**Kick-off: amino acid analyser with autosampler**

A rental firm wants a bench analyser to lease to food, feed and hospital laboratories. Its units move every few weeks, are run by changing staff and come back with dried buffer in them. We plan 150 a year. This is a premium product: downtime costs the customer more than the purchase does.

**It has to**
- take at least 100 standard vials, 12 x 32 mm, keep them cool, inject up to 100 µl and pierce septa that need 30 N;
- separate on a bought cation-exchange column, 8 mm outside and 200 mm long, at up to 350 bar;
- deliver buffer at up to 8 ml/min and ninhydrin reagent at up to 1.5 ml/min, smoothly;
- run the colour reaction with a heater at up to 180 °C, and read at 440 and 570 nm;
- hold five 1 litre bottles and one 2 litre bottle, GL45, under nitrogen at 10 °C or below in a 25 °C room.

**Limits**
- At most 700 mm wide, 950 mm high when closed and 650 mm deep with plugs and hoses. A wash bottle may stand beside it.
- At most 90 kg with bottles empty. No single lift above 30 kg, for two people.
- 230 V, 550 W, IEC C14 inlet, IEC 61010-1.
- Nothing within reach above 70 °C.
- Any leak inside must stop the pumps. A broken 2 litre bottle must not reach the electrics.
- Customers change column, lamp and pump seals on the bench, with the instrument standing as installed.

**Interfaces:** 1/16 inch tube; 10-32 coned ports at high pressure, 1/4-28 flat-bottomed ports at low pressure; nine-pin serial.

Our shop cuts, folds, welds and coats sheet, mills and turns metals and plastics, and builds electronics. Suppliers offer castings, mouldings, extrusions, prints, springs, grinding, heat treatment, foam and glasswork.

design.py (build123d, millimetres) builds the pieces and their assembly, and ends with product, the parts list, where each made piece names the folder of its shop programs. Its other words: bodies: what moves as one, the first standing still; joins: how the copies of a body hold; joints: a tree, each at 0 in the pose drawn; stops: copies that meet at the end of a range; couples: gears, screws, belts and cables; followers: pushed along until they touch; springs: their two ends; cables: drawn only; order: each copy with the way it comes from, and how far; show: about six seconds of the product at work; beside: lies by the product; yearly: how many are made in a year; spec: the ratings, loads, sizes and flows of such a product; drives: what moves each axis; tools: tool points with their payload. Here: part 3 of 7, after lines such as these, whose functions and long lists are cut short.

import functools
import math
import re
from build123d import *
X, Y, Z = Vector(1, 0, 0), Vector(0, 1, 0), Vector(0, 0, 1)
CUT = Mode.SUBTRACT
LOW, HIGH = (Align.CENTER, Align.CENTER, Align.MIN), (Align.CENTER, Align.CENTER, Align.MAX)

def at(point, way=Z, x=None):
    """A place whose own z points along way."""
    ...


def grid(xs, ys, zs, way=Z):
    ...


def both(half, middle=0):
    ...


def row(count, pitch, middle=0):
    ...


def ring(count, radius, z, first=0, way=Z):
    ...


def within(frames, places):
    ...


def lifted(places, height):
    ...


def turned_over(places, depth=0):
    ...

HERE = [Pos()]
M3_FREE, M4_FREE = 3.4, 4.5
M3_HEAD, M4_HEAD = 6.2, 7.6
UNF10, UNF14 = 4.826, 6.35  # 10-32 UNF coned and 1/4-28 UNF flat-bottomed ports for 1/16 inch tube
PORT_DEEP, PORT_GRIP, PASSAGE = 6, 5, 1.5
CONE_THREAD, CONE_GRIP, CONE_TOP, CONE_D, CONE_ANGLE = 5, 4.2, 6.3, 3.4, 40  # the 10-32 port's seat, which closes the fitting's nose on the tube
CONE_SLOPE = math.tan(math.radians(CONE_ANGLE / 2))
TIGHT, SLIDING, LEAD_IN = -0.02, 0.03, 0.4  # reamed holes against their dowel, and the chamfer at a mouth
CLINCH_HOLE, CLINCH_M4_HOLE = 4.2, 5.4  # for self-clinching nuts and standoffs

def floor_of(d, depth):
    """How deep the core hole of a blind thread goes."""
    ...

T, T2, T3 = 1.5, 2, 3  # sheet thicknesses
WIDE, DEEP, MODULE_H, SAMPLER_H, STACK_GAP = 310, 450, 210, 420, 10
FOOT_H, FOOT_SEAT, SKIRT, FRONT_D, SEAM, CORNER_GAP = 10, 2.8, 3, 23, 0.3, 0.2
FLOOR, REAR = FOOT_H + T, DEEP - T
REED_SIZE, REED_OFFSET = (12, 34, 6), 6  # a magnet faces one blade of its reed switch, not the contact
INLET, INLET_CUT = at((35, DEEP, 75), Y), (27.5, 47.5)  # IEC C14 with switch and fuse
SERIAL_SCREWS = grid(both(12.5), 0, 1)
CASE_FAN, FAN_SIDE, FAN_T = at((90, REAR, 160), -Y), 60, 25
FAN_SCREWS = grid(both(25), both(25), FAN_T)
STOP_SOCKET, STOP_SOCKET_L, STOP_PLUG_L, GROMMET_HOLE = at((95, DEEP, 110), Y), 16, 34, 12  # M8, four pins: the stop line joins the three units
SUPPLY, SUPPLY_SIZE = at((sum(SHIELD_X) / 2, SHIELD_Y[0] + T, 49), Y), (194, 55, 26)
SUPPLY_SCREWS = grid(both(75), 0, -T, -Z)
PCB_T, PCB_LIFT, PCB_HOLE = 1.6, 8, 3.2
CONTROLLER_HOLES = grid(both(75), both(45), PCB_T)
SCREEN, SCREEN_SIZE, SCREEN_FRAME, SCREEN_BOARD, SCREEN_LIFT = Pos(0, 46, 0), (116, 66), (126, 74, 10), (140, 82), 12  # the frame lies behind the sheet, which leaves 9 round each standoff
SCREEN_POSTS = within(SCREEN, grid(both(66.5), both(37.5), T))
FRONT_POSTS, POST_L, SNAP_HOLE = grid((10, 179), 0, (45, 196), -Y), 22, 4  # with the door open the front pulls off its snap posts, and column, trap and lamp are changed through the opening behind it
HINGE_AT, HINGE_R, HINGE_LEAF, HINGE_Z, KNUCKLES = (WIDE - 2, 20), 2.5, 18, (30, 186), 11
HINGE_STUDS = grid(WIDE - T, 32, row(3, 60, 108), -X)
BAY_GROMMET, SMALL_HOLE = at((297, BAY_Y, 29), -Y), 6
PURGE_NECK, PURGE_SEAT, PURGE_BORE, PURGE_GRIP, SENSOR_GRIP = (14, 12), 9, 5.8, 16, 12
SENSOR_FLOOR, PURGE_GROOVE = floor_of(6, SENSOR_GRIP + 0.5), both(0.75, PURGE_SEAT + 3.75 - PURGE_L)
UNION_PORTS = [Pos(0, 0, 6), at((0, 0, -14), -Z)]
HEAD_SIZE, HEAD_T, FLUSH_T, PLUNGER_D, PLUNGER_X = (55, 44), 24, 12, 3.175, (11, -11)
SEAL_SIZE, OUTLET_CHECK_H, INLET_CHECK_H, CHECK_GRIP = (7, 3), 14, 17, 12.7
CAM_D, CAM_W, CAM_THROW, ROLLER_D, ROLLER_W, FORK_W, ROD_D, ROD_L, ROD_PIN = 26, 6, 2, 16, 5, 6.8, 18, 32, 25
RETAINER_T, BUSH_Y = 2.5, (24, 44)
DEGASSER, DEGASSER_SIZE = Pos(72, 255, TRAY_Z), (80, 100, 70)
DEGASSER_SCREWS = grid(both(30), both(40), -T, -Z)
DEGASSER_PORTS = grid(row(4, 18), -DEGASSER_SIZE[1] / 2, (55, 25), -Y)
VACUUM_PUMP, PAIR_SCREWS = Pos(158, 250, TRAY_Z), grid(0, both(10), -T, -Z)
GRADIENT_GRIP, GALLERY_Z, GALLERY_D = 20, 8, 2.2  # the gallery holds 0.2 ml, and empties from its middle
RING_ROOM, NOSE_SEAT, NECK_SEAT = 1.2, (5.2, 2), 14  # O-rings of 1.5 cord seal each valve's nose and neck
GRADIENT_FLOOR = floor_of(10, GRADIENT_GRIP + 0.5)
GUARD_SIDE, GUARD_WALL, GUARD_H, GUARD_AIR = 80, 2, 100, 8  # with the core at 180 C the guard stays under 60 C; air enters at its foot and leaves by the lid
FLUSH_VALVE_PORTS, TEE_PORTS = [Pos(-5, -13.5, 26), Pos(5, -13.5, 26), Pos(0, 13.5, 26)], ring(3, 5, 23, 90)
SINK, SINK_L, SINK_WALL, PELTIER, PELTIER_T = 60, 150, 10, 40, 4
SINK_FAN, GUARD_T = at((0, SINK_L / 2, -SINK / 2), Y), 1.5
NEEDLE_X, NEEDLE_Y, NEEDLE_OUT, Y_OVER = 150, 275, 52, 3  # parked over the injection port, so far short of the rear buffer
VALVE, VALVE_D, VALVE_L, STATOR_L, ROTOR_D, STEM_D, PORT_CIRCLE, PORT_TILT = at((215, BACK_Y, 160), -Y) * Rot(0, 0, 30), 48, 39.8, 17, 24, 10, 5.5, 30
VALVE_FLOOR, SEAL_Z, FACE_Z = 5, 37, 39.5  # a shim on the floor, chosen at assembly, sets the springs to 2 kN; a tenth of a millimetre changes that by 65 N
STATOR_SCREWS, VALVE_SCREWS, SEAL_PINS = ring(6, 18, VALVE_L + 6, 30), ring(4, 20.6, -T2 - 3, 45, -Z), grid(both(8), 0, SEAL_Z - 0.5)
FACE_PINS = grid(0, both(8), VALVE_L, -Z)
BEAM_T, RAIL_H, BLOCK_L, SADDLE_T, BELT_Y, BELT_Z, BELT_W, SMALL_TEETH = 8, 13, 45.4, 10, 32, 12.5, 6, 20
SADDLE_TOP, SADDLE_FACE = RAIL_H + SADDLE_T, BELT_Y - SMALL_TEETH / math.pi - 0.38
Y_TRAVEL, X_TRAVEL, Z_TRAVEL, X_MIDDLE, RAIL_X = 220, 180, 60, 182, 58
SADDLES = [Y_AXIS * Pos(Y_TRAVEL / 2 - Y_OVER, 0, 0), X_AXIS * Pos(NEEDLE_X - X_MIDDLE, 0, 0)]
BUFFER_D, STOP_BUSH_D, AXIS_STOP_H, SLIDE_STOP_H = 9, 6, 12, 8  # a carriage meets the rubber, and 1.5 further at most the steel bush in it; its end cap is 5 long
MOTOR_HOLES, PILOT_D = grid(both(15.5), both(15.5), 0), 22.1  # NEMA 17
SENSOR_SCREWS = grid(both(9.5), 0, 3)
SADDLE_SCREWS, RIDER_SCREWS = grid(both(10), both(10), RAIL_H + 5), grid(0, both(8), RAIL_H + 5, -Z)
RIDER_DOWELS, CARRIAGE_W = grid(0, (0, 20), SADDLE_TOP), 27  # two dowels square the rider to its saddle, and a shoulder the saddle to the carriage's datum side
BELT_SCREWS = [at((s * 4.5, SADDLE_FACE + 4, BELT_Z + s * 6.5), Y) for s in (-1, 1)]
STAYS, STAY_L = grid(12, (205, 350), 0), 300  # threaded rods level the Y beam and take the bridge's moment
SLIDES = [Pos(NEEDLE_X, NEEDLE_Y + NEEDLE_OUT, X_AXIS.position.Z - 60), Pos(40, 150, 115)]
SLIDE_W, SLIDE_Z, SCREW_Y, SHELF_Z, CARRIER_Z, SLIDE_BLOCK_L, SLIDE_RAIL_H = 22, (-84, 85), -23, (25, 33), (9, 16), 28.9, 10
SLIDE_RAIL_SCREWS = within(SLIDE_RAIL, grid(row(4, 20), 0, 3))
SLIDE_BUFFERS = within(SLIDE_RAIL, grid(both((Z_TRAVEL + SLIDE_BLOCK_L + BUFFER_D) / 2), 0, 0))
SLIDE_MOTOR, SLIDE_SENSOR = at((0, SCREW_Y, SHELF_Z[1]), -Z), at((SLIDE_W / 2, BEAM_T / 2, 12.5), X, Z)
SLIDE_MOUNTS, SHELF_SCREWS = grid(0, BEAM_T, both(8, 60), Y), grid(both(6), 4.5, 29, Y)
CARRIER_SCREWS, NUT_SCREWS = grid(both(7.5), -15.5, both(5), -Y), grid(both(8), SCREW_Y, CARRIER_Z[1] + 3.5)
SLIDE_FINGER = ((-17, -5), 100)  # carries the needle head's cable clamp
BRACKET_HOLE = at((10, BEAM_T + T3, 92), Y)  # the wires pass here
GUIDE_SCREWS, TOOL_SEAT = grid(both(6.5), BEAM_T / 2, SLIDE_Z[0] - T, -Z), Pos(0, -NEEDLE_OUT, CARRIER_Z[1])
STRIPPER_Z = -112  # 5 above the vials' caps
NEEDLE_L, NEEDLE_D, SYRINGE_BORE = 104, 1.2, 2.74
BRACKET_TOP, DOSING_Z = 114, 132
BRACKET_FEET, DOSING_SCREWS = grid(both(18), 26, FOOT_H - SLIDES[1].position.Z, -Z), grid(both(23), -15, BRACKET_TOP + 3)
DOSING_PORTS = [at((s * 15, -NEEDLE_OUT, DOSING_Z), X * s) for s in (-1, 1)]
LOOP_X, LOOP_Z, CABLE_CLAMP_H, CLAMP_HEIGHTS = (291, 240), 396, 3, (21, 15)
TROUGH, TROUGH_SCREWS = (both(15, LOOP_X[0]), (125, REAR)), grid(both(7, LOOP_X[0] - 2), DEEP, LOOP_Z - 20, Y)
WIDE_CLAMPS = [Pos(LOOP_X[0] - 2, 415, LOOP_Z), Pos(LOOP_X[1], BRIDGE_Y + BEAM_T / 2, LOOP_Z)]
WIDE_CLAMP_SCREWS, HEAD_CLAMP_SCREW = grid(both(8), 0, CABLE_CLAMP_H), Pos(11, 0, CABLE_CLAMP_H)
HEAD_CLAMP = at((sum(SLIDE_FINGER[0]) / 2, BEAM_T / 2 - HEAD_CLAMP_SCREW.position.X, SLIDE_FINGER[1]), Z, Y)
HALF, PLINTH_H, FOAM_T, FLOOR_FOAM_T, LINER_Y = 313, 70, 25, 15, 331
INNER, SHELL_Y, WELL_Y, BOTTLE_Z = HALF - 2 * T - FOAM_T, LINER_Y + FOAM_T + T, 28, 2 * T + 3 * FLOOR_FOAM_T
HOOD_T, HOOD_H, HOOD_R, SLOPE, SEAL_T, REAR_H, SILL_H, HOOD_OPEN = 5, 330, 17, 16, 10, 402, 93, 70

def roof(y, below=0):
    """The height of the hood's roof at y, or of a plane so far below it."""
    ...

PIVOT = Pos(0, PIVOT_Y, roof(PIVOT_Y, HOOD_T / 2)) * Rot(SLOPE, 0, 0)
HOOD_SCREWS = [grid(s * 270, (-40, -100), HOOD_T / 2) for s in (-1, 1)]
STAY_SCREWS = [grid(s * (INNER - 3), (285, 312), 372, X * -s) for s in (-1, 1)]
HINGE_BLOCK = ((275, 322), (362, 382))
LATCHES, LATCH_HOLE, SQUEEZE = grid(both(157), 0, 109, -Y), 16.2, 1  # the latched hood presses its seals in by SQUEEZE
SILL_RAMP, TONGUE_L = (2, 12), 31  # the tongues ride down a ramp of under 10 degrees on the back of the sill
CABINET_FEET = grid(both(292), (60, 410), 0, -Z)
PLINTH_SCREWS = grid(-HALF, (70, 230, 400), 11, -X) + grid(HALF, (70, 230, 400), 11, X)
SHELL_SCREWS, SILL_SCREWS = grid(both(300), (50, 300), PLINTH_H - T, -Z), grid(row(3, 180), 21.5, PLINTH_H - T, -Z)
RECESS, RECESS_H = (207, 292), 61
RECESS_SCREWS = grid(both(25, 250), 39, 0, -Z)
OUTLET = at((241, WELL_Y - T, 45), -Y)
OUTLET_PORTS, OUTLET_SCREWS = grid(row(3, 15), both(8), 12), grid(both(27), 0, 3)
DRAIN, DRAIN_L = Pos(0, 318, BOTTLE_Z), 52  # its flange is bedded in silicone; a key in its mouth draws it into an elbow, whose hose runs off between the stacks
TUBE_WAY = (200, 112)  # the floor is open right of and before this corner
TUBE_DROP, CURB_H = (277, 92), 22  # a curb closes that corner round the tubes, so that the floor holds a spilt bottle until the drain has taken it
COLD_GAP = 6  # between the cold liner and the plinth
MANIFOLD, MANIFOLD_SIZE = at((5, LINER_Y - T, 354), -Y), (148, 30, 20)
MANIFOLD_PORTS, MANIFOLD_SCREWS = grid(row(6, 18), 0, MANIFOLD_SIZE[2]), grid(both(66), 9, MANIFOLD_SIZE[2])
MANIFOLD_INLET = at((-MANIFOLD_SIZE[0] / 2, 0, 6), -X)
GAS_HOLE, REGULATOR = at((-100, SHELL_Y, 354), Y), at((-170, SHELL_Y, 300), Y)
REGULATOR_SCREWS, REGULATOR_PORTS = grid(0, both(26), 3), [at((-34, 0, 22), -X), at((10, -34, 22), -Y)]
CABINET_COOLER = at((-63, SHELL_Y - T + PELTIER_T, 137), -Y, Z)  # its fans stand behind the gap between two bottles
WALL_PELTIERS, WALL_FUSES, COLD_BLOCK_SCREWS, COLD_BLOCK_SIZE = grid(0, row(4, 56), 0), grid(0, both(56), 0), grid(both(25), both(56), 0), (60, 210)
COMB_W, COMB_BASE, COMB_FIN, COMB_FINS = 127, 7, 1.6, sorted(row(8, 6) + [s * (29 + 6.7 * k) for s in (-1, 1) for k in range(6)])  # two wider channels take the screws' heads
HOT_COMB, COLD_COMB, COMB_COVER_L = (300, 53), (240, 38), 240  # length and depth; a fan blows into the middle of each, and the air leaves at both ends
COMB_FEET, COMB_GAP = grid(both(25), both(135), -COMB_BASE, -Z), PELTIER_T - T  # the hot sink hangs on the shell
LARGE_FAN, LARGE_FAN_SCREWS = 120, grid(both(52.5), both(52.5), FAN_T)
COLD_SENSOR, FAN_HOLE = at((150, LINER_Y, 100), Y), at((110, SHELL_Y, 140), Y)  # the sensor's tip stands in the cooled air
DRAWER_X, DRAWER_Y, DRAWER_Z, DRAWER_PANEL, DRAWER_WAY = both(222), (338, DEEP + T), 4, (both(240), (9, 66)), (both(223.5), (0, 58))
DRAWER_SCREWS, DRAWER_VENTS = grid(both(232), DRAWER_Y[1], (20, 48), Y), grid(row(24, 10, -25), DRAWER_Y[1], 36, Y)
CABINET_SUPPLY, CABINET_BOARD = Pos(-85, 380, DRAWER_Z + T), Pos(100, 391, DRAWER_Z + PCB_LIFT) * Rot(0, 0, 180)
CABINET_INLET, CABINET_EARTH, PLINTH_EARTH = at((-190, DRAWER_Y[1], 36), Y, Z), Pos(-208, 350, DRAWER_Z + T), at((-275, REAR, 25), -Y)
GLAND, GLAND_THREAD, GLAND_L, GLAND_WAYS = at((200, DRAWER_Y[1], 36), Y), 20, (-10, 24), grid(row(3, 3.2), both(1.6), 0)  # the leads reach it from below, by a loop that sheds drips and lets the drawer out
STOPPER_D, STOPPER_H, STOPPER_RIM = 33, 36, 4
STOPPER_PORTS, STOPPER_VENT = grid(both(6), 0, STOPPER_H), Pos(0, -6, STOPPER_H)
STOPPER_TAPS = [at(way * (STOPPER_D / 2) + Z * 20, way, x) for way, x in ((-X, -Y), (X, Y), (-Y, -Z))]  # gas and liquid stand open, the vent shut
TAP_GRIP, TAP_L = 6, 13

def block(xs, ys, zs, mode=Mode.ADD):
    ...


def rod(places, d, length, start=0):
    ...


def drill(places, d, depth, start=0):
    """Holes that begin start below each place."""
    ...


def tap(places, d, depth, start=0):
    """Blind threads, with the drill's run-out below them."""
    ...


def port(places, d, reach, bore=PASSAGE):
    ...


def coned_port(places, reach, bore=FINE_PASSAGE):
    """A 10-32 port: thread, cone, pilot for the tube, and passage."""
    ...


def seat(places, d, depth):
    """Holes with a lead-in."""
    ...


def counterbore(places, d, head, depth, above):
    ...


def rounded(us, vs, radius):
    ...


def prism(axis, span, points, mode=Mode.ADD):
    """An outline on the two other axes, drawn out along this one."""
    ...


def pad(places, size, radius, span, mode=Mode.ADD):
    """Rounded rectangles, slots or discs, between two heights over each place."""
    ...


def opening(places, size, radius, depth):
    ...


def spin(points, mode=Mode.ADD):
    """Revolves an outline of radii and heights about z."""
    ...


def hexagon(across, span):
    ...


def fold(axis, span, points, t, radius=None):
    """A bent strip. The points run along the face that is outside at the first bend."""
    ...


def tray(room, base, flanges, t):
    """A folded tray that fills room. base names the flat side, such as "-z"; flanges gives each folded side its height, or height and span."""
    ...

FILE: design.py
def make_saddle():
    face = SADDLE_FACE
    with BuildPart() as part:
        block(both(20), (-14, face), (RAIL_H, SADDLE_TOP))
        block(both(20), (CARRIAGE_W / 2, face), (2.5, RAIL_H))
        for s in (-1, 1):  # vanes for the home switch
            prism("z", (8, 10), [(0, 15), (s * 20, 15), (s * 20, 18.5, 3.2), (s * 29, 18.5), (s * 29, 22), (s * 20, face), (0, face)])
        counterbore(SADDLE_SCREWS, M3_FREE, M3_HEAD, 5, 5)
        counterbore(RIDER_SCREWS, M4_FREE, M4_HEAD, 5, 5)
        seat(RIDER_DOWELS, 3 + TIGHT, SADDLE_TOP)
        tap(BELT_SCREWS, 3, 7.5, 4)
    return part.part


def make_belt_clamp():
    with BuildPart() as part:
        block(both(8), (SADDLE_FACE, SADDLE_FACE + 4), both(10, BELT_Z))
        block(both(8), (SADDLE_FACE, SADDLE_FACE + 0.5), both(BELT_W / 2 + 0.2, BELT_Z), CUT)  # squeezes both ends of the belt
        drill(BELT_SCREWS, M3_FREE, 4)
    return part.part


def make_slide_plate():
    w, (low, high) = SLIDE_W / 2, SLIDE_Z
    half = [(w, low), (w, 34, 8), (17, 42, 3)]
    (left, right), top = SLIDE_FINGER
    with BuildPart() as part:
        prism("y", (0, BEAM_T), half + [(17, high, 3), (right, high, 6), (right, top, 2), (left, top, 2)] + [(-p[0], *p[1:]) for p in half[::-1]])
        tap([HEAD_CLAMP * HEAD_CLAMP_SCREW], 3, 6, CABLE_CLAMP_H)
        drill(SLIDE_RAIL_SCREWS, 3, BEAM_T, 3)
        drill(SLIDE_BUFFERS, 3, BEAM_T)
        drill(SLIDE_MOUNTS, 4, BEAM_T)
        seat(within(SLIDES[0].inverse() * SADDLES[1], turned_over(RIDER_DOWELS)), 3 + SLIDING, BEAM_T)
        drill(within(SLIDES[0].inverse() * SADDLES[1], SADDLE_SCREWS), M3_HEAD, 20, -20)  # a key reaches the saddle's screws
        counterbore(SHELF_SCREWS, M3_FREE, M3_HEAD, 5, 4)
        tap(within(SLIDE_SENSOR, SENSOR_SCREWS), 3, 6, 3)
        tap(GUIDE_SCREWS, 3, 6.5, T)
    return part.part


def make_motor_shelf():
    with BuildPart() as part:
        prism("z", SHELF_Z, rounded(both(21), (SCREW_Y - 22, 0), 3))
        drill([SLIDE_MOTOR], PILOT_D, BEAM_T, -BEAM_T)
        drill(within(SLIDE_MOTOR, MOTOR_HOLES), M3_FREE, BEAM_T, -BEAM_T)
        tap(SHELF_SCREWS, 3, 7, 4.5)
    return part.part


def make_nut_carrier():
    w, back, nose = SLIDE_W / 2, -SLIDE_RAIL_H, -NEEDLE_OUT - 6
    with BuildPart() as part:  # the hook is the vane of the home switch
        prism("z", CARRIER_Z, [(-w, back), (-w, nose, 5), (w, nose, 5), (w, -19, 3), (21, -19, 2), (21, -2), (19, -2), (19, -14, 3), (w, -14, 3), (w, back)])
        block(both(w), (CARRIER_SCREWS[0].position.Y, back), (-10, CARRIER_Z[0]))
        drill([Pos(0, SCREW_Y, CARRIER_Z[1])], 10.4, 7)
        drill(NUT_SCREWS, 3, 7, 3.5)
        drill([TOOL_SEAT], 5, 7)
        drill(CARRIER_SCREWS, M3_FREE, 6)
    return part.part


def make_needle_guide():
    top, front_y = SLIDE_Z[0], -NEEDLE_OUT - 10
    with BuildPart() as part:  # its foot strips a vial off the needle before the vial leaves its hole
        fold("x", both(SLIDE_W / 2), [(BEAM_T + 1, top), (front_y, top), (front_y, STRIPPER_Z), (5 - NEEDLE_OUT, STRIPPER_Z)], T)
        drill(GUIDE_SCREWS, M3_FREE, T)
        drill([Pos(0, -NEEDLE_OUT, top)], 4, top - STRIPPER_Z)
    return part.part


def make_cable_trough():
    (left, right), (front, rear) = TROUGH
    with BuildPart() as part:
        fold("x", (left, right - 2 * T2), [(front, LOOP_Z), (rear, LOOP_Z), (rear, LOOP_Z - 28)], T2)
        fold("y", (front, rear - 4 * T2), [(right - 10, LOOP_Z - T2), (right, LOOP_Z - T2), (right, LOOP_Z + 20)], T2)
        drill(TROUGH_SCREWS, M3_FREE, T2, T)
        drill(within(WIDE_CLAMPS[0], WIDE_CLAMP_SCREWS), M3_FREE, T2, CABLE_CLAMP_H)
    return part.part

def make_syringe_bracket():
    y, foot = BEAM_T + T3, FLOOR - SLIDES[1].position.Z
    with BuildPart() as part:
        fold("x", both(30), [(-36, BRACKET_TOP), (y, BRACKET_TOP), (y, foot + T3), (y + 24, foot + T3)], T3)
        drill(SLIDE_MOUNTS, M4_FREE, T3, -T3)
        drill(BRACKET_FEET, CLINCH_M4_HOLE, T3, T)
        drill(DOSING_SCREWS, CLINCH_HOLE, T3, 3)
        drill([BRACKET_HOLE], GROMMET_HOLE, T3)
    return part.part


# ---------------------------------------------------------------- cabinet
def make_plinth():
    with BuildPart() as part:
        tray((both(HALF), (0, DEEP), (0, PLINTH_H)), "+z", dict.fromkeys(("-x", "+x", "-y", "+y"), PLINTH_H), T)
        block(both(INNER + T + COLD_GAP), (WELL_Y, LINER_Y + COLD_GAP), (PLINTH_H - T, PLINTH_H), CUT)
        block(RECESS, (0, T), (0, RECESS_H), CUT)
        drill(PLINTH_SCREWS + SHELL_SCREWS + SILL_SCREWS, M3_FREE, T)
        block(DRAWER_WAY[0], (REAR, DEEP), DRAWER_WAY[1], CUT)
        drill(DRAWER_SCREWS, CLINCH_HOLE, T, T)
        drill([PLINTH_EARTH], 4, T)
    return part.part


def make_plinth_bottom():
    with BuildPart() as part:
        tray((both(HALF - T), (T + SEAM, REAR - SEAM), (0, 18)), "-z", {"-x": 18, "+x": 18}, T)
        block(RECESS, (0, WELL_Y - T), (0, T), CUT)
        drill(PLINTH_SCREWS, CLINCH_HOLE, T, T)
        drill(CABINET_FEET, CLINCH_HOLE, T)
        drill([DRAIN], 6.6, BOTTLE_Z)
        drill(RECESS_SCREWS, M3_FREE, T)
    return part.part


def make_plinth_drawer():
    front, rear = DRAWER_Y
    with BuildPart() as part:
        fold("x", DRAWER_X, [(front, DRAWER_Z), (rear, DRAWER_Z), (rear, DRAWER_PANEL[1][1])], T)
        prism("y", (rear - T, rear), rounded(*DRAWER_PANEL, 3))
        drill(DRAWER_SCREWS + within(CABINET_SUPPLY, SUPPLY_SCREWS), M3_FREE, T)
        drill(within(CABINET_BOARD, CONTROLLER_HOLES), CLINCH_HOLE, PCB_LIFT, PCB_T)
        drill([CABINET_EARTH], 4, T)
        drill([GLAND], GLAND_THREAD + 0.3, T)
        opening([CABINET_INLET], INLET_CUT, 1, T)
        opening(DRAWER_VENTS, (4, 36), 2, T)
    return part.part


def make_outlet_recess():
    xs, depth = (RECESS[0] - T, RECESS[1] + T), WELL_Y - T - SEAM
    with BuildPart() as part:
        tray((xs, (0, WELL_Y), (T + 2 * T, RECESS_H + T)), "+y", dict.fromkeys(("-x", "+x", "+z"), depth), T)
        fold("x", (RECESS[0] + 8, RECESS[1] - 8), [(WELL_Y - T, 10), (WELL_Y - T, T), (WELL_Y + 18, T)], T)
        drill(RECESS_SCREWS, CLINCH_HOLE, T, T)
        drill(within(OUTLET, OUTLET_SCREWS), CLINCH_HOLE, T, 3)
        drill(within(OUTLET, OUTLET_PORTS), 5, T, 12)
    return part.part


def make_outlet_block():
    with BuildPart() as part:
        block(both(23), both(15), (0, 12))
        prism("z", (0, 3), rounded(both(32), (-35, 15), 1))  # the plate carries the legend
        port(OUTLET_PORTS, UNF14, 12, 2)  # the lines run right through, and the ferrules grip them
        drill(OUTLET_SCREWS, M3_FREE, 3)
    return part.part


def side_outline(low, rear, below=HOOD_T + SEAL_T):
    """A side wall, under the hood and its seal."""
    return [(below, low), (rear, low), (rear, roof(rear, below)), (below, roof(below, below), HOOD_R + HOOD_T - below)]


def three_walls(half, rear, low):
    fold("z", (low, REAR_H), [(-half, rear - 10), (-half, rear), (half, rear), (half, rear - 10)], T)
    for s in (-1, 1):
        prism("x", (s * half, s * (half - T)), side_outline(low, rear - 2 * T))


def cooler_opening(span, play):
    x, _, z = CABINET_COOLER.position
    block(both(COLD_BLOCK_SIZE[1] / 2 + play, x), span, both(COLD_BLOCK_SIZE[0] / 2 + play, z), CUT)


def make_cabinet_shell():
    with BuildPart() as part:
        three_walls(HALF, SHELL_Y, PLINTH_H + 2 * T)
        for s in (-1, 1):
            fold("y", (30, SHELL_Y - 35), [(s * HALF, PLINTH_H + 10), (s * HALF, PLINTH_H), (s * (HALF - 21), PLINTH_H)], T)
        cooler_opening((SHELL_Y - T, SHELL_Y), 2)
        drill(SHELL_SCREWS, CLINCH_HOLE, T, T)
        drill(within(CABINET_COOLER, COMB_FEET), CLINCH_HOLE, T, COMB_BASE + COMB_GAP)
        drill(STAY_SCREWS[0] + STAY_SCREWS[1], M4_FREE, T, 3 + T + FOAM_T)
        drill(within(REGULATOR, REGULATOR_SCREWS), CLINCH_HOLE, T, 3)
        drill([GAS_HOLE, FAN_HOLE], SMALL_HOLE, T)
        drill(lifted(COLD_SENSOR, 30), 8, 10)
    return part.part


def make_cabinet_liner():
    with BuildPart() as part:
        three_walls(INNER + T, LINER_Y, BOTTLE_Z)
        block(both(HALF), (0, WELL_Y + 1), (BOTTLE_Z, PLINTH_H + 0.5), CUT)
        drill(STAY_SCREWS[0] + STAY_SCREWS[1], M4_FREE, T, 3)
        drill(within(MANIFOLD, MANIFOLD_SCREWS), CLINCH_HOLE, T, MANIFOLD_SIZE[2])
        drill(within(CABINET_COOLER, COLD_BLOCK_SCREWS), M3_FREE, T, -PELTIER_T - FOAM_T - T)
        drill([GAS_HOLE], 8, T, T + FOAM_T)
        drill([FAN_HOLE], SMALL_HOLE, T, T + FOAM_T)
        drill([COLD_SENSOR], CLINCH_M4_HOLE, T)
    return part.part


def make_side_foam():
    with BuildPart() as part:
        prism("x", (0, FOAM_T), side_outline(PLINTH_H + 4, LINER_Y))
        block((0, FOAM_T), *HINGE_BLOCK, CUT)
    return part.part


def make_rear_foam():
    span = (LINER_Y, LINER_Y + FOAM_T)
    with BuildPart() as part:
        block(both(HALF - 2 * T), span, (PLINTH_H, REAR_H))
        cooler_opening(span, 0.5)
        drill([GAS_HOLE, FAN_HOLE], 8, FOAM_T, T)
        drill(lifted(COLD_SENSOR, FOAM_T), 8, FOAM_T)
        drill(within(REGULATOR, REGULATOR_SCREWS), 8, FOAM_T, 3 + T)
        drill(within(CABINET_COOLER, COMB_FEET), 8, FOAM_T, COMB_BASE + COMB_GAP + T)
        drill(within(MANIFOLD, MANIFOLD_SCREWS), 8, FOAM_T, MANIFOLD_SIZE[2] + T)
    return part.part


def floor_outline(half, front):
    return [(-half, front), (TUBE_WAY[0], front), (*TUBE_WAY, 6), (half, TUBE_WAY[1]), (half, LINER_Y), (-half, LINER_Y)]


def make_floor_foam():
    with BuildPart() as part:
        prism("z", (0, FLOOR_FOAM_T), floor_outline(INNER + T, WELL_Y))
        drill([DRAIN], 8, BOTTLE_Z)
    return part.part


def make_cabinet_floor():
    y = WELL_Y + 0.5
    with BuildPart() as part:  # a bead of silicone seals it to the liner; the bead is left off
        prism("z", (BOTTLE_Z - T, BOTTLE_Z), [(x, min(v, LINER_Y - 0.5)) for x, v in [(-INNER - 1, y + 2 * T), (INNER + 1, y + 2 * T), (INNER + 1, DEEP), (-INNER - 1, DEEP)]])
        fold("x", (0.5 - INNER, TUBE_WAY[0]), [(y + 10, BOTTLE_Z - T), (y, BOTTLE_Z - T), (y, PLINTH_H)], T)
        block((TUBE_WAY[0] + 3, HALF), (0, 42), (0, PLINTH_H), CUT)  # the tubes drop to the outlet here
        block((TUBE_DROP[0] - 9, HALF), (0, TUBE_WAY[1] - 10), (0, PLINTH_H), CUT)
        drill([DRAIN], 6.6, T)
    return part.part


def make_tube_curb():
    front, left, right, rear, top = WELL_Y + 2.2, TUBE_WAY[0] - 6, INNER - 0.2, TUBE_WAY[1] - 4, BOTTLE_Z + CURB_H
    with BuildPart() as part:  # silicone seals it to the floor and the liner
        prism("z", (BOTTLE_Z, top), [(left, front + 2), (TUBE_WAY[0] + 1, front + 2, 6), (TUBE_WAY[0] + 3, front), (right, front), (right, rear), (262, rear, 3), (262, 86, 10), (221, 45, 10), (left, 45, 3)])
        prism("z", (BOTTLE_Z, BOTTLE_Z + 10), rounded(both(21, OUTLET.position.X), (WELL_Y - 5, 42), 3.5), CUT)  # the tubes rise to the outlet under it
        opening([Pos(*TUBE_DROP, top)], (9, 12), 4.5, CURB_H)
    return part.part


def make_hinge_block():
    with BuildPart() as part:
        block((0, FOAM_T), *HINGE_BLOCK)
        drill([at((0, s.position.Y, s.position.Z), -X) for s in STAY_SCREWS[0]], 4, FOAM_T)
    return part.part


SILL_SECTION = [(HOOD_T + SEAL_T, PLINTH_H), (WELL_Y, PLINTH_H), (WELL_Y, SILL_H - SILL_RAMP[1]), (WELL_Y - SILL_RAMP[0], SILL_H), (HOOD_T + SEAL_T, SILL_H)]


def make_sill():
    with BuildPart() as part:
        prism("x", both(INNER - 0.5), SILL_SECTION)
        tap(SILL_SCREWS, 3, 8, T)
    return part.part


def make_hood():
    rear = (PIVOT * Pos(0, -7, HOOD_T / 2)).position
    with BuildPart() as part:
        fold("x", both(HALF), [(0, PLINTH_H + 2), (0, HOOD_H), (rear.Y, rear.Z)], HOOD_T, HOOD_R)
        drill(LATCHES, LATCH_HOLE, HOOD_T)
        drill(within(PIVOT, HOOD_SCREWS[0] + HOOD_SCREWS[1]), 6.5, HOOD_T)  # with room for the acrylic to swell
    return part.part


def make_cold_block():
    with BuildPart() as part:
        block(*[both(size / 2) for size in COLD_BLOCK_SIZE], (PELTIER_T, PELTIER_T + FOAM_T))
        drill(COLD_BLOCK_SCREWS, M3_FREE, FOAM_T, -PELTIER_T - FOAM_T)
    return part.part


def comb_section(depth):
    """The extrusion of the cabinet's sinks, as x and z."""
    fins = [corner for x in COMB_FINS for corner in ((x - COMB_FIN / 2, -COMB_BASE), (x - COMB_FIN / 2, -depth), (x + COMB_FIN / 2, -depth), (x + COMB_FIN / 2, -COMB_BASE))]
    return [(COMB_W / 2, 0), (-COMB_W / 2, 0), (-COMB_W / 2, -COMB_BASE), *fins, (COMB_W / 2, -COMB_BASE)]


def comb(length, depth):
    prism("y", both(length / 2), comb_section(depth))
    drill(LARGE_FAN_SCREWS, 4, COMB_BASE, FAN_T)


def make_hot_sink():
    with BuildPart() as part:
        comb(*HOT_COMB)
        drill(COLD_BLOCK_SCREWS, 3, COMB_BASE)
        drill(COMB_FEET, M3_FREE, COMB_BASE)
    return part.part


def make_cold_sink():
    with BuildPart() as part:
        comb(*COLD_COMB)
        drill(COLD_BLOCK_SCREWS, M3_FREE, COMB_BASE)
    return part.part


def make_sink_cover():
    with BuildPart() as part:
        pad(HERE, (COMB_W, COMB_COVER_L), 3, (-T, 0))
        drill(HERE, LARGE_FAN - 6, T)
        drill(LARGE_FAN_SCREWS, M4_FREE, T, FAN_T)
    return part.part


def make_gas_manifold():
    w, h, t = MANIFOLD_SIZE
    with BuildPart() as part:
        pad(HERE, (w, h), 2, (0, t))
        port(MANIFOLD_PORTS, UNF14, t - 6, 2)
        drill([MANIFOLD_INLET], UNF14, PORT_DEEP)
        drill([MANIFOLD_INLET], 5.4, 64)
        drill([at((w / 2, 0, 6), X)], 5.4, w - 64)
        drill([at((w / 2, 0, 6), X)], UNF14, PORT_DEEP)
        drill(MANIFOLD_SCREWS, M3_FREE, t)
    return part.part


def make_valve_head():
    r = STOPPER_D / 2
    with BuildPart() as part:  # the cap presses its rim on a GL45 mouth
        spin([(0, 0), (20, 0), (20, STOPPER_RIM), (r, STOPPER_RIM), (r, STOPPER_H - 1), (r - 1, STOPPER_H), (0, STOPPER_H)])
        port(STOPPER_PORTS, UNF14, STOPPER_H, 3)  # a dip tube is pushed into the liquid passage
        drill([STOPPER_VENT], 3, STOPPER_H)
        tap(STOPPER_TAPS, 5, TAP_GRIP + 0.5)
        drill(STOPPER_TAPS, 4.2, TAP_L + 0.3)
    return part.part


# ---------------------------------------------------------------- bought parts
@functools.cache
def make_screw(name):
    kind, size = name.split()
    d, length = [float(v) for v in size[1:].split("x")]
    head, high, key = {"ISO4762": {3: (5.5, 3, 2.5), 4: (7, 4, 3), 5: (8.5, 5, 4)}, "ISO7380": {3: (5.7, 1.65, 2), 4: (7.6, 2.2, 2.5), 5: (9.5, 2.75, 3)}, "ISO4026": {3: (3, 0, 1.5)}}[kind][d]
    r, tip = head / 2, [(0, -length), (0.38 * d, -length), (d / 2, 0.12 * d - length), (d / 2, 0)]
    with BuildPart() as part:
        spin(tip + {"ISO4762": [(r, 0), (r, 0.9 * high), (0.9 * r, high)], "ISO7380": [(r, 0), (r, 0.15 * high), (0.8 * r, 0.65 * high), (0.5 * r, high)], "ISO4026": []}[kind] + [(0, high)])
        with BuildSketch(Plane.XY.offset(high)):
            RegularPolygon(key / 2, 6, major_radius=False)
        extrude(amount=-0.42 * d, mode=CUT)
    return part.part


@functools.cache
def make_sleeve(bore, d, length):
    """Bushes, spacers, seals, bearing rings, magnets, pins and other plain round parts."""
    with BuildPart() as part:
        spin(rounded((bore / 2, d / 2), (0, length), 0))
    return part.part


def make_o_ring(bore, cord):
    with BuildPart() as part:
        Torus((bore + cord) / 2, cord / 2)
    return part.part


@functools.cache
def make_fitting(thread, head, length, bore=1.7, funnel=False):
    """A nut with its ferrule, which bears on the port's floor."""
    floor = floor_of(thread, PORT_DEEP)
    with BuildPart() as part:
        rod(HERE, thread, PORT_GRIP + 1.5, -PORT_GRIP)
        rod(HERE, thread - 1.3, floor, -floor)
        hexagon(head, (1.5, length))
        if bore:
            drill([Pos(0, 0, length)], bore, length + floor)
        if funnel:
            spin([(0, 0), (bore / 2, 0), (2.5, length), (0, length)], CUT)
    return part.part


def make_round_fitting(head, length, neck=0, mouth=0):
    """A 1/4-28 nut that is turned with the fingers, with its ferrule."""
    floor, r = floor_of(UNF14, PORT_DEEP), head / 2
    with BuildPart() as part:
        rod(HERE, UNF14, PORT_GRIP + 1.5 + neck, -PORT_GRIP)
        rod(HERE, UNF14 - 1.3, floor, -floor)
        spin([(0, 1.5 + neck), (r, 1.5 + neck, 0.6), (r, length, 0.6), (0, length)])
        drill([Pos(0, 0, length)], 1.7, length + floor)
        if mouth:
            drill([Pos(0, 0, length)], mouth, 2)
    return part.part


@functools.cache
def make_coned_fitting():
    bore, nose = 0.8, 0.95
    tip = CONE_TOP + (CONE_D / 2 - nose) / CONE_SLOPE
    with BuildPart() as part:
        spin([(0, -tip), (nose, -tip), (CONE_D / 2, -CONE_TOP), (CONE_D / 2, -CONE_GRIP), (UNF10 / 2, -CONE_GRIP), (UNF10 / 2, 1.5), (0, 1.5)])
        hexagon(6, (1.5, 8))
        drill([Pos(0, 0, 8)], 2 * bore, 8 + tip)
    return part.part


@functools.cache
def make_clinch_nut(d):
    shank, body, height = {3: (CLINCH_HOLE, 6.3, 1.5), 4: (CLINCH_M4_HOLE, 7.9, 2)}[d]
    with BuildPart() as part:
        spin([(d / 2, -0.9), (shank / 2, -0.9), (shank / 2, 0), (body / 2, 0), (body / 2, height), (d / 2, height)])
    return part.part


def make_snap_post():
    neck, barb = SNAP_HOLE / 2 - 0.2, POST_L + T + 0.1  # the neck leaves room for the scatter of two laser-cut hole patterns
    with BuildPart() as part:
        spin([(0, 0), (CLINCH_M4_HOLE / 2, 0), (CLINCH_M4_HOLE / 2, POST_L), (neck, POST_L), (neck, barb), (SNAP_HOLE / 2 + 0.35, barb + 0.5), (neck - 0.4, barb + 3), (0, barb + 3)])
        block(both(0.5), both(3), (POST_L - 6, barb + 3), CUT)
    return part.part


def make_cable_clamp(height, screws):
    """Its padded slot grips ribbon cables on edge, and a tube above them."""
    xs = [x + s * 4 for x in [0, *[screw.position.X for screw in screws]] for s in (-1, 1)]
    with BuildPart() as part:
        block((min(xs), max(xs)), both(4), (0, CABLE_CLAMP_H))
        block(both(4), both(4), (0, height))
        block(both(0.85), both(4), (CABLE_CLAMP_H, height), CUT)
        drill(screws, M3_FREE, CABLE_CLAMP_H)
    return part.part


def make_corner_seal():
    with BuildPart() as part:
        block((0, 7), (0, 7), (0, 8))
        fillet([edge for edge in part.edges().group_by(Axis.Z)[0] if min(edge.center().X, edge.center().Y) < 0.1], T)
    return part.part


def make_nipple():
    with BuildPart() as part:
        spin([(0, -5), (2.5, -5), (2.5, 0), (1.6, 0), (1.6, 8), (2, 8), (1.5, 11), (0, 11)])
        hexagon(7, (0, 3))
        drill([Pos(0, 0, 11)], 2.4, 16)
    return part.part


def make_relief_valve():
    with BuildPart() as part:
        spin([(0, -5), (2.5, -5), (2.5, 0), (4.5, 0), (4.5, 22, 1), (0, 22)])
        hexagon(10, (0, 5))
        drill([Pos(0, 0, 22)], 3, 4)
    return part.part


def make_foot():
    with BuildPart() as part:
        spin([(1.7, 0), (10, 0), (8.5, FOOT_H, 1), (4.5, FOOT_H), (4.5, FOOT_SEAT), (1.7, FOOT_SEAT)])
    return part.part


@functools.cache
def make_grommet(hole, bore, wall=T):
    r = hole / 2
    with BuildPart() as part:
        spin([(bore / 2, -wall - 1.5), (r, -wall - 1.5), (r + 0.8, -wall), (r, -wall), (r, 0), (r + 1.7, 0), (r + 1.7, 2, 1.2), (bore / 2, 2)])
    return part.part


def make_inlet():
    with BuildPart() as part:
        pad(HERE, (31, 51.5), 2, (0, 3))
        pad(HERE, [s - 0.2 for s in INLET_CUT], 1.5, (-24, 0))
        for s in (-1, 1):  # snaps
            prism("y", both(5), [(s * 13, -T), (s * 14.4, -T), (s * 13, -9)])
        prism("z", (-13, 3), [(-12, -21.5), (12, -21.5), (12, -10), (7.5, -5.5), (-7.5, -5.5), (-12, -10)], CUT)
        pad([Pos(-7, -15, 0), Pos(7, -15, 0), Pos(0, -11, 0)], (2, 4), 0.3, (-31, -1))
        pad([Pos(0, 15, 0)], (19, 12), 1, (3, 6))  # rocker
        pad([Pos(0, 1, 0)], (22, 8), 1, (3, 4))  # fuse drawer
    return part.part


def make_serial_socket():
    with BuildPart() as part:
        pad(HERE, (31, 12.5), 1, (0, 1))
        pad(HERE, (19, 11), 2, (-9, 0))
        prism("z", (1, 7), [(-7.2, -4, 2), (7.2, -4, 2), (8.6, 4, 2), (-8.6, 4, 2)])
        drill(grid(row(5, 2.77), 1.4, 7) + grid(row(4, 2.77), -1.4, 7), 1.1, 5)
        drill(SERIAL_SCREWS, 3.2, 1)
    return part.part


def make_stop_socket():
    with BuildPart() as part:
        rod(HERE, 10, STOP_SOCKET_L, -STOP_SOCKET_L)
        hexagon(13, (0, 4))
        drill([Pos(0, 0, 4)], 8, 7)
    return part.part


def make_stop_plug():
    with BuildPart() as part:
        spin([(0, -2), (4, -2), (4, 4.5), (5, 4.5), (5, 12), (4.6, 12), (4.6, 24), (3, STOP_PLUG_L), (0, STOP_PLUG_L)])
    return part.part


@functools.cache
def make_fan():
    with BuildPart() as part:  # its impeller is drawn in one with the frame
        pad(HERE, (FAN_SIDE, FAN_SIDE), 4, (0, FAN_T))
        drill([Pos(0, 0, FAN_T)], FAN_SIDE - 3, FAN_T)
        drill(FAN_SCREWS, 3.6, FAN_T)
        rod(HERE, 31, FAN_T - 2)
        with PolarLocations(21, 3):
            Box(16, 3, 3, align=LOW)
        with Locations(*within(ring(7, 20.5, 13), Rot(40, 0, 0))):
            Box(13, 15, 1)
    return part.part


def make_fan_guard():
    with BuildPart() as part:
        for d in (57, 43, 29, 15):
            rod(HERE, d, GUARD_T)
            drill([Pos(0, 0, GUARD_T)], d - 3, GUARD_T)
        with Locations(Rot(0, 0, 45), Rot(0, 0, -45)):
            Box(70, 1.5, GUARD_T, align=LOW)
        rod(FAN_SCREWS, 7, GUARD_T, -FAN_T)
        drill(FAN_SCREWS, 3.6, GUARD_T, FAN_T - GUARD_T)
    return part.part


@functools.cache
def make_large_fan():
    with BuildPart() as part:  # its impeller is drawn in one with the frame
        pad(HERE, (LARGE_FAN, LARGE_FAN), 6, (0, FAN_T))
        drill([Pos(0, 0, FAN_T)], LARGE_FAN - 4, FAN_T)
        drill(LARGE_FAN_SCREWS, M4_FREE, FAN_T)
        rod(HERE, 44, FAN_T - 2)
        with PolarLocations(40, 4):
            Box(39, 4, 3, align=LOW)
        with Locations(*within(ring(7, 37, 13), Rot(40, 0, 0))):
            Box(34, 24, 1.2)
    return part.part


def make_large_fan_guard():
    with BuildPart() as part:
        for d in range(115, 16, -14):
            rod(HERE, d, GUARD_T)
            drill([Pos(0, 0, GUARD_T)], d - 3, GUARD_T)
        with Locations(Rot(0, 0, 45), Rot(0, 0, -45)):
            Box(148, 1.5, GUARD_T, align=LOW)
        rod(LARGE_FAN_SCREWS, 8, GUARD_T, -FAN_T)
        drill(LARGE_FAN_SCREWS, M4_FREE, GUARD_T, FAN_T - GUARD_T)
    return part.part


def make_gland():
    (inner, outer), r = GLAND_L, GLAND_THREAD / 2
    with BuildPart() as part:
        spin([(0, inner), (r, inner), (r, 0), (r + 1.5, 0), (r + 1.5, outer, 5), (0, outer)])
        hexagon(24, (0, 4))
        hexagon(24, (9, 17))
        drill(lifted(GLAND_WAYS, outer), 2.6, outer - inner)
    return part.part


def make_supply():
    w, d, h = SUPPLY_SIZE
    with BuildPart() as part:
        block(both(w / 2), both(d / 2), (0, h))
        for s in (-1, 1):  # mains terminals at left, output at right
            block((s * (w / 2 - 14), s * w / 2), both(d / 2), (16, h), CUT)
            rod(grid(s * (w / 2 - 7), row(3, 10), 16), 6, 2)
        opening(grid(row(12, 12), 0, h), (4, 40), 2, 1)
        drill(SUPPLY_SCREWS, 3, 6, T)
    return part.part


def make_air_sensor():
    with BuildPart() as part:
        spin([(0, -8), (1.5, -8), (2, -7.5), (2, 0), (3, 0), (3, 22), (0, 22)])
        with BuildSketch(Plane.XY.offset(22)):
            RegularPolygon(3.4, 6)
        extrude(amount=8)
    return part.part


def make_ring_terminal():
    with BuildPart() as part:
        rod(HERE, 8, 0.8)
        block(both(2), (0, 9), (0, 0.8))
        block(both(2), (8, 16), (0, 4))
        drill([Pos(0, 0, 0.8)], 4.3, 0.8)
    return part.part


def make_display():
    face = T - SCREEN_LIFT
    with BuildPart() as part:
        pad([SCREEN], [s - 0.4 for s in SCREEN_SIZE], 1, (face, T + 1.2))
        pad([SCREEN], SCREEN_FRAME[:2], 1, (face, face + SCREEN_FRAME[2]))
        pad([SCREEN], SCREEN_BOARD, 1, (face - PCB_T, face))
        pad([SCREEN], (26, 8), 0.5, (face - PCB_T - 6, face))
        drill(SCREEN_POSTS, 5, SCREEN_LIFT)
        drill(SCREEN_POSTS, PCB_HOLE, SCREEN_LIFT + PCB_T)
    return part.part


def hinge_leaf(side):
    """A piano hinge's leaf about its pin: side 1 on the case, with the pin; side -1 on the door."""
    (z0, z1), step = HINGE_Z, (HINGE_Z[1] - HINGE_Z[0]) / KNUCKLES
    with BuildPart() as part:
        block((-HINGE_R, T - HINGE_R), (side * (HINGE_R + 0.3), side * HINGE_LEAF), HINGE_Z)
        for k in range(side < 0, KNUCKLES, 2):
            zs = (z0 + k * step + 0.1, z0 + (k + 1) * step - 0.1)
            rod(HERE, 2 * HINGE_R, zs[1] - zs[0], zs[0])
            block((-HINGE_R, T - HINGE_R), (0, side * HINGE_LEAF), zs)
        if side > 0:
            rod(HERE, 2, z1 - z0, z0)
            drill(within(Pos(-HINGE_AT[0], -HINGE_AT[1], 0), HINGE_STUDS), 4, T, -2 * T)  # oversize, to set the door
        else:
            drill([Pos(0, 0, z1)], 2.1, z1 - z0)
    return part.part


def make_slab(xs, ys, zs):
    with BuildPart() as part:
        block(xs, ys, zs)
    return part.part


def make_reed_switch():
    return make_slab(both(REED_SIZE[0] / 2), both(REED_SIZE[1] / 2), (0, REED_SIZE[2]))


def make_thumbscrew():
    with BuildPart() as part:
        spin([(0, -12), (2, -12), (2, 0), (6, 0), (6, 6, 1), (0, 6)])
        drill(ring(16, 6.2, 6), 1.2, 6)
    return part.part


def make_flat_thumbscrew():
    with BuildPart() as part:
        spin([(0, -8), (1.5, -8), (1.5, 0), (6, 0), (6, 2.5), (0, 2.5)])
        drill(ring(16, 6.2, 2.5), 1.2, 2.5)
    return part.part


def make_transducer():
    nose = 0.8 - SENSOR_FLOOR
    with BuildPart() as part:  # its nose squeezes an O-ring 3 x 1
        spin([(0, nose), (2.45, nose), (2.45, -SENSOR_GRIP), (3, -SENSOR_GRIP), (3, 0), (5.5, 0), (5.5, 22), (3, 22), (3, 26), (0, 26)])
        hexagon(12, (0, 6))
    return part.part


def make_union():
    with BuildPart() as part:
        spin([(0.5, -14), (5, -14), (5, 0), (7.5, 0), (7.5, 5), (6.5, 6), (0.5, 6)])
        coned_port(UNION_PORTS, 10, 1)
    return part.part


@functools.cache
def make_nut(bore, across, height):
    with BuildPart() as part:
        hexagon(across, (0, height))
        drill([Pos(0, 0, height)], bore, height)
    return part.part


def check_holder(height):
    """Its nose seals on the floor of the head's port."""
    floor = floor_of(UNF14, CHECK_GRIP + 0.5)
    rod(HERE, UNF14, CHECK_GRIP + 2, -CHECK_GRIP)
    rod(HERE, 5, floor, -floor)
    hexagon(12, (2, height))
    return height + floor


def make_inlet_check_valve():
    with BuildPart() as part:  # it stands nose up, and passes from its flat-bottomed port to its nose
        length = check_holder(INLET_CHECK_H)
        port([Pos(0, 0, INLET_CHECK_H)], UNF14, length)
    return part.part


def make_outlet_check_valve():
    with BuildPart() as part:  # it stands nose down, and passes from its nose to its coned port
        length = check_holder(OUTLET_CHECK_H)
        coned_port([Pos(0, 0, OUTLET_CHECK_H)], length)
    return part.part


def make_plunger_seal():
    (d, length), bore = SEAL_SIZE, PLUNGER_D / 2
    with BuildPart() as part:  # a cup that opens toward the pressure; its inner lip is drawn as free
        spin([(bore + 0.1, length), (d / 2, length), (d / 2, 0), (d / 2 - 0.6, 0), (d / 2 - 0.9, length / 2), (bore + 0.8, length / 2), (bore + 0.55, 0), (bore - 0.25, 0), (bore - 0.25, 2)])
    return part.part


def make_plunger():
    with BuildPart() as part:
        spin([(0, 0), (6.5, 0), (6.5, -2), (4, -2), (4, -12), (PLUNGER_D / 2, -12), (PLUNGER_D / 2, -46.5), (0, -46.5)])
    return part.part


def make_rod_bush():
    length = BUSH_Y[1] - BUSH_Y[0]
    with BuildPart() as part:
        spin(rounded((ROD_D / 2, ROD_D / 2 + 1), (0, length), 0))
        drill([at((0, ROD_D / 2 + 1, length / 2), Y)], 4, 3)
    return part.part


@functools.cache
def make_stepper(side, length, pilot, holes, thread, shaft):
    with BuildPart() as part:
        block(both(side / 2), both(side / 2), (-length, 0))
        chamfer(part.edges().filter_by(Axis.Z), side / 10 if side < 50 else 2)
        rod(HERE, pilot, 2)
        drill([Pos(0, 0, 2)], shaft + 0.1, 12)
        drill(grid(both(holes / 2), both(holes / 2), 0), thread, 6)
        drill(grid(both(holes / 2), both(holes / 2), -length, -Z), 5.5, 1.2)
        pad([at((0, 0, -length), -Z)], (14, 6), 0.5, (0, 4))  # socket
    return part.part


def make_motor_shaft(d, length, flat):
    with BuildPart() as part:
        spin([(0, -9.9), (d / 2, -9.9), (d / 2, length - 0.5), (d / 2 - 0.5, length), (0, length)])
        if flat:
            block((d / 2 - 0.5, d), both(d), (length - flat, length), CUT)
    return part.part


def pulley_radius(teeth):
    return teeth / math.pi - 0.254  # GT2


@functools.cache
def make_pulley(teeth, bore, belt):
    r, top = pulley_radius(teeth), 9 + belt
    with BuildPart() as part:
        spin([(bore / 2, 0), (8 + teeth // 30 * 2, 0), (8 + teeth // 30 * 2, 7), (r + 1.9, 7), (r + 1.9, 8), (r, 8), (r, top), (r + 1.9, top), (r + 1.9, top + 1), (bore / 2, top + 1)])
        drill(ring(teeth, r - 0.1, top), 1.2, top - 8)
        drill([at((20, 0, 3.5), X)], 3, 20)
    return part.part


def make_belt(teeth, centres, width):
    """A GT2 belt round its two pulleys; its teeth are left off"""
    with BuildPart() as part:
        for grow, mode in ((0.63, Mode.ADD), (0, CUT)):
            r1, r2 = [pulley_radius(n) + grow for n in teeth]
            a = math.asin((r1 - r2) / centres)
            p, q = (r1 * math.sin(a), r1 * math.cos(a)), (centres + r2 * math.sin(a), r2 * math.cos(a))
            with BuildSketch():
                with BuildLine():
                    Line(p, q)
                    ThreePointArc(q, (centres + r2, 0), (q[0], -q[1]))
                    Line((q[0], -q[1]), (p[0], -p[1]))
                    ThreePointArc((p[0], -p[1]), (-r1, 0), p)
                make_face()
            extrude(amount=width / 2, both=True, mode=mode)
    return part.part


def make_stay_rod():
    with BuildPart() as part:
        rod(HERE, 6, STAY_L, -STAY_L)
    return part.part


def make_idler_wheel():
    r = pulley_radius(SMALL_TEETH)
    with BuildPart() as part:
        spin([(3.55, 8.1), (8, 8.1), (8, 9), (r, 9), (r, 16), (8, 16), (8, 16.9), (3.55, 16.9)])
    return part.part


def make_idler_sleeve():
    with BuildPart() as part:
        spin([(2.55, 0), (4.5, 0), (4.5, 8), (3.5, 8), (3.5, 17), (4.5, 17), (4.5, 18), (2.55, 18)])
    return part.part


def rail_section(width, height, play=0):
    w, n = width / 2 + play, 0.41 * width + play
    half = [(w, -play), (w, 0.45 * height), (n, 0.58 * height), (n, 0.68 * height), (w, 0.8 * height), (w, height + play)]
    return half + [(-u, v) for u, v in half[::-1]]


def make_rail(width, height, length, count, pitch, seat):
    with BuildPart() as part:
        prism("x", both(length / 2), rail_section(width, height))
        counterbore(grid(row(count, pitch), 0, seat), 3.5, 6, seat, height)
    return part.part


def make_carriage(width, height, size, holes):
    length, across, top = size
    with BuildPart() as part:
        block(both(length / 2 - 5), both(across / 2), (top / 4.5, top))
        block(both(length / 2), both(across / 2 - 0.3), (top / 4.5, top - 0.4))
        prism("x", both(length / 2), rail_section(width, height, 0.05), CUT)
        drill(grid(both(holes[0] / 2), both(holes[1] / 2), top), 3, 3.8 if width > 9 else 3.3)
    return part.part


def make_stop_bush(height):
    return make_sleeve(3.2, STOP_BUSH_D, height)


def make_buffer(height):
    return make_sleeve(STOP_BUSH_D, BUFFER_D, height)


@functools.cache
def make_slot_sensor():
    with BuildPart() as part:
        block(both(13), both(3.5), (0, 3))
        block(both(3.5), (-3.5, 13.5), (3, 14))
        block(both(3.5), (3.5, 13.5), (7, 11), CUT)
        drill(SENSOR_SCREWS, 3.2, 3)
    return part.part


def make_lead_nut():
    z = CARRIER_Z[1]
    with BuildPart() as part:
        spin([(4.03, z - 10), (5.1, z - 10), (5.1, z), (11, z), (11, z + 3.5), (5.1, z + 3.5), (5.1, z + 5), (4.03, z + 5)])
        drill(ring(4, 8, z + 3.5), 3.5, 3.5)
    return part.part


def make_needle():
    with BuildPart() as part:
        spin([(0.2, -NEEDLE_L), (NEEDLE_D / 2, 3 - NEEDLE_L), (NEEDLE_D / 2, -7), (2.5, -7), (2.5, 0), (2.5, 12), (0.2, 12)])
        hexagon(7, (0, 6))
    return part.part


def make_syringe_plunger():
    with BuildPart() as part:
        spin([(0, -7), (2.5, -7), (2.5, 0), (5, 0), (5, 6), (SYRINGE_BORE / 2 - 0.03, 6), (SYRINGE_BORE / 2 - 0.03, 84), (0, 84)])
    return part.part


def make_syringe_collar():
    with BuildPart() as part:
        spin([(0.5, 88), (6, 88), (6, 98), (UNF14 / 2, 98), (UNF14 / 2, 107), (0.5, 107)])
    return part.part


def make_syringe_barrel():
    with BuildPart() as part:
        spin([(SYRINGE_BORE / 2, 10), (4.5, 10), (4.5, 88), (0.5, 88), (0.5, 84.5), (SYRINGE_BORE / 2, 84.5)])
        for k, z in enumerate(row(21, Z_TRAVEL / 20, 84.5 - Z_TRAVEL / 2)):  # the scale
            block(both(1.5), (-4.5, -4.2 if k % 5 == 0 else -4.4), both(0.15, z), CUT)
    return part.part


DOSING_AXIS, SYRINGE_PORT = at((0, -NEEDLE_OUT, DOSING_Z), -Y), at((0, -NEEDLE_OUT, DOSING_Z - 15), -Z)

def make_dosing_valve():
    with BuildPart() as part:
        with Locations(DOSING_AXIS):
            Box(30, 30, 24)
        chamfer(part.edges().filter_by(Axis.Y), 4)
        port(DOSING_PORTS, UNF14, 15)
        drill([SYRINGE_PORT], UNF14, PORT_DEEP)
        drill([SYRINGE_PORT], PASSAGE, 15)
        drill([DOSING_AXIS], 10.1, 24, -12)
    return part.part


def make_dosing_plug():
    with BuildPart() as part:
        rod([DOSING_AXIS], 10, 34, -21.9)
        drill(DOSING_PORTS[1:] + [SYRINGE_PORT], PASSAGE, 15.7)
    return part.part


def make_dosing_actuator():
    with BuildPart() as part:
        prism("y", (12 - NEEDLE_OUT, 6), rounded(both(18), both(18, DOSING_Z), 3))
        block(both(27), both(6, DOSING_SCREWS[0].position.Y), (BRACKET_TOP, BRACKET_TOP + 3))
        drill(DOSING_SCREWS, 4, 3)  # oversize, to bring the barrel over the plunger
        drill([DOSING_AXIS], 10.1, 10, 12)
    return part.part


def make_stator_face():
    with BuildPart() as part:  # the body's bore centres it, and its two pins centre the stator
        rod(HERE, ROTOR_D + 0.1, FACE_Z - SEAL_Z, SEAL_Z)
        drill(ring(6, PORT_CIRCLE / 2, FACE_Z), 0.8, FACE_Z - SEAL_Z)
        drill(turned_over(FACE_PINS), 2.05, VALVE_L - SEAL_Z)
    return part.part


def make_valve_motor():
    with BuildPart() as part:
        pad(HERE, (40, 40), 3, (-T2 - 3, -T2))
        rod(HERE, 32, 27, -T2 - 30)  # gearbox
        rod(HERE, 35, 40, -T2 - 70)
        drill(VALVE_SCREWS, M3_FREE, 3)
        drill([Pos(0, 0, -T2)], 8.1, 10)
    return part.part


def make_valve_motor_shaft():
    with BuildPart() as part:
        rod(HERE, 8, 12.4, -T2 - 9.9)
        block(both(3.7), both(1.4), (0, 6.5))
    return part.part


@functools.cache
def make_spacer(d, across, length):
    with BuildPart() as part:
        hexagon(across, (0, length))
        rod(HERE, d, 6, -6)
        drill([Pos(0, 0, length)], d, 10)
    return part.part


def make_guard_post():
    with BuildPart() as part:
        hexagon(5.5, (0, GUARD_H - 0.1))
        drill([Pos(0, 0, GUARD_H - 0.1), at((0, 0, 0), -Z)], 3, 10)
    return part.part


def make_degasser():
    w, d, h = DEGASSER_SIZE
    with BuildPart() as part:
        pad(HERE, (w, d), 6, (0, h))
        rod(DEGASSER_PORTS + [at((w / 2, 0, 55), X)], 8, 8)
        drill(DEGASSER_SCREWS, 3, 7, T)
    return part.part


def make_vacuum_pump():
    with BuildPart() as part:
        pad(HERE, (32, 36), 3, (0, 48))
        rod([at((0, 18, 18), Y)], 28, 32)
        rod(grid(both(8), 0, 48), 5, 9)
        drill(PAIR_SCREWS, 3, 7, T)
    return part.part


def make_solenoid_valve():
    nose = RING_ROOM - NOSE_SEAT[1] - GRADIENT_FLOOR
    with BuildPart() as part:  # the liquid enters round its nose and leaves through it; only its shoulder seats hard
        spin([(0, nose), (2.5, nose), (2.5, -GRADIENT_GRIP), (5, -GRADIENT_GRIP), (5, 0), (8.5, 0), (8.5, 34, 1), (0, 34)])
    return part.part


def make_flush_valve():
    with BuildPart() as part:
        pad(HERE, (20, 36), 2, (0, 20))
        rod(HERE, 17, 30, 20)
        rod(FLUSH_VALVE_PORTS, 6, 6, -6)
        drill(PAIR_SCREWS, 3, 7, T)
    return part.part
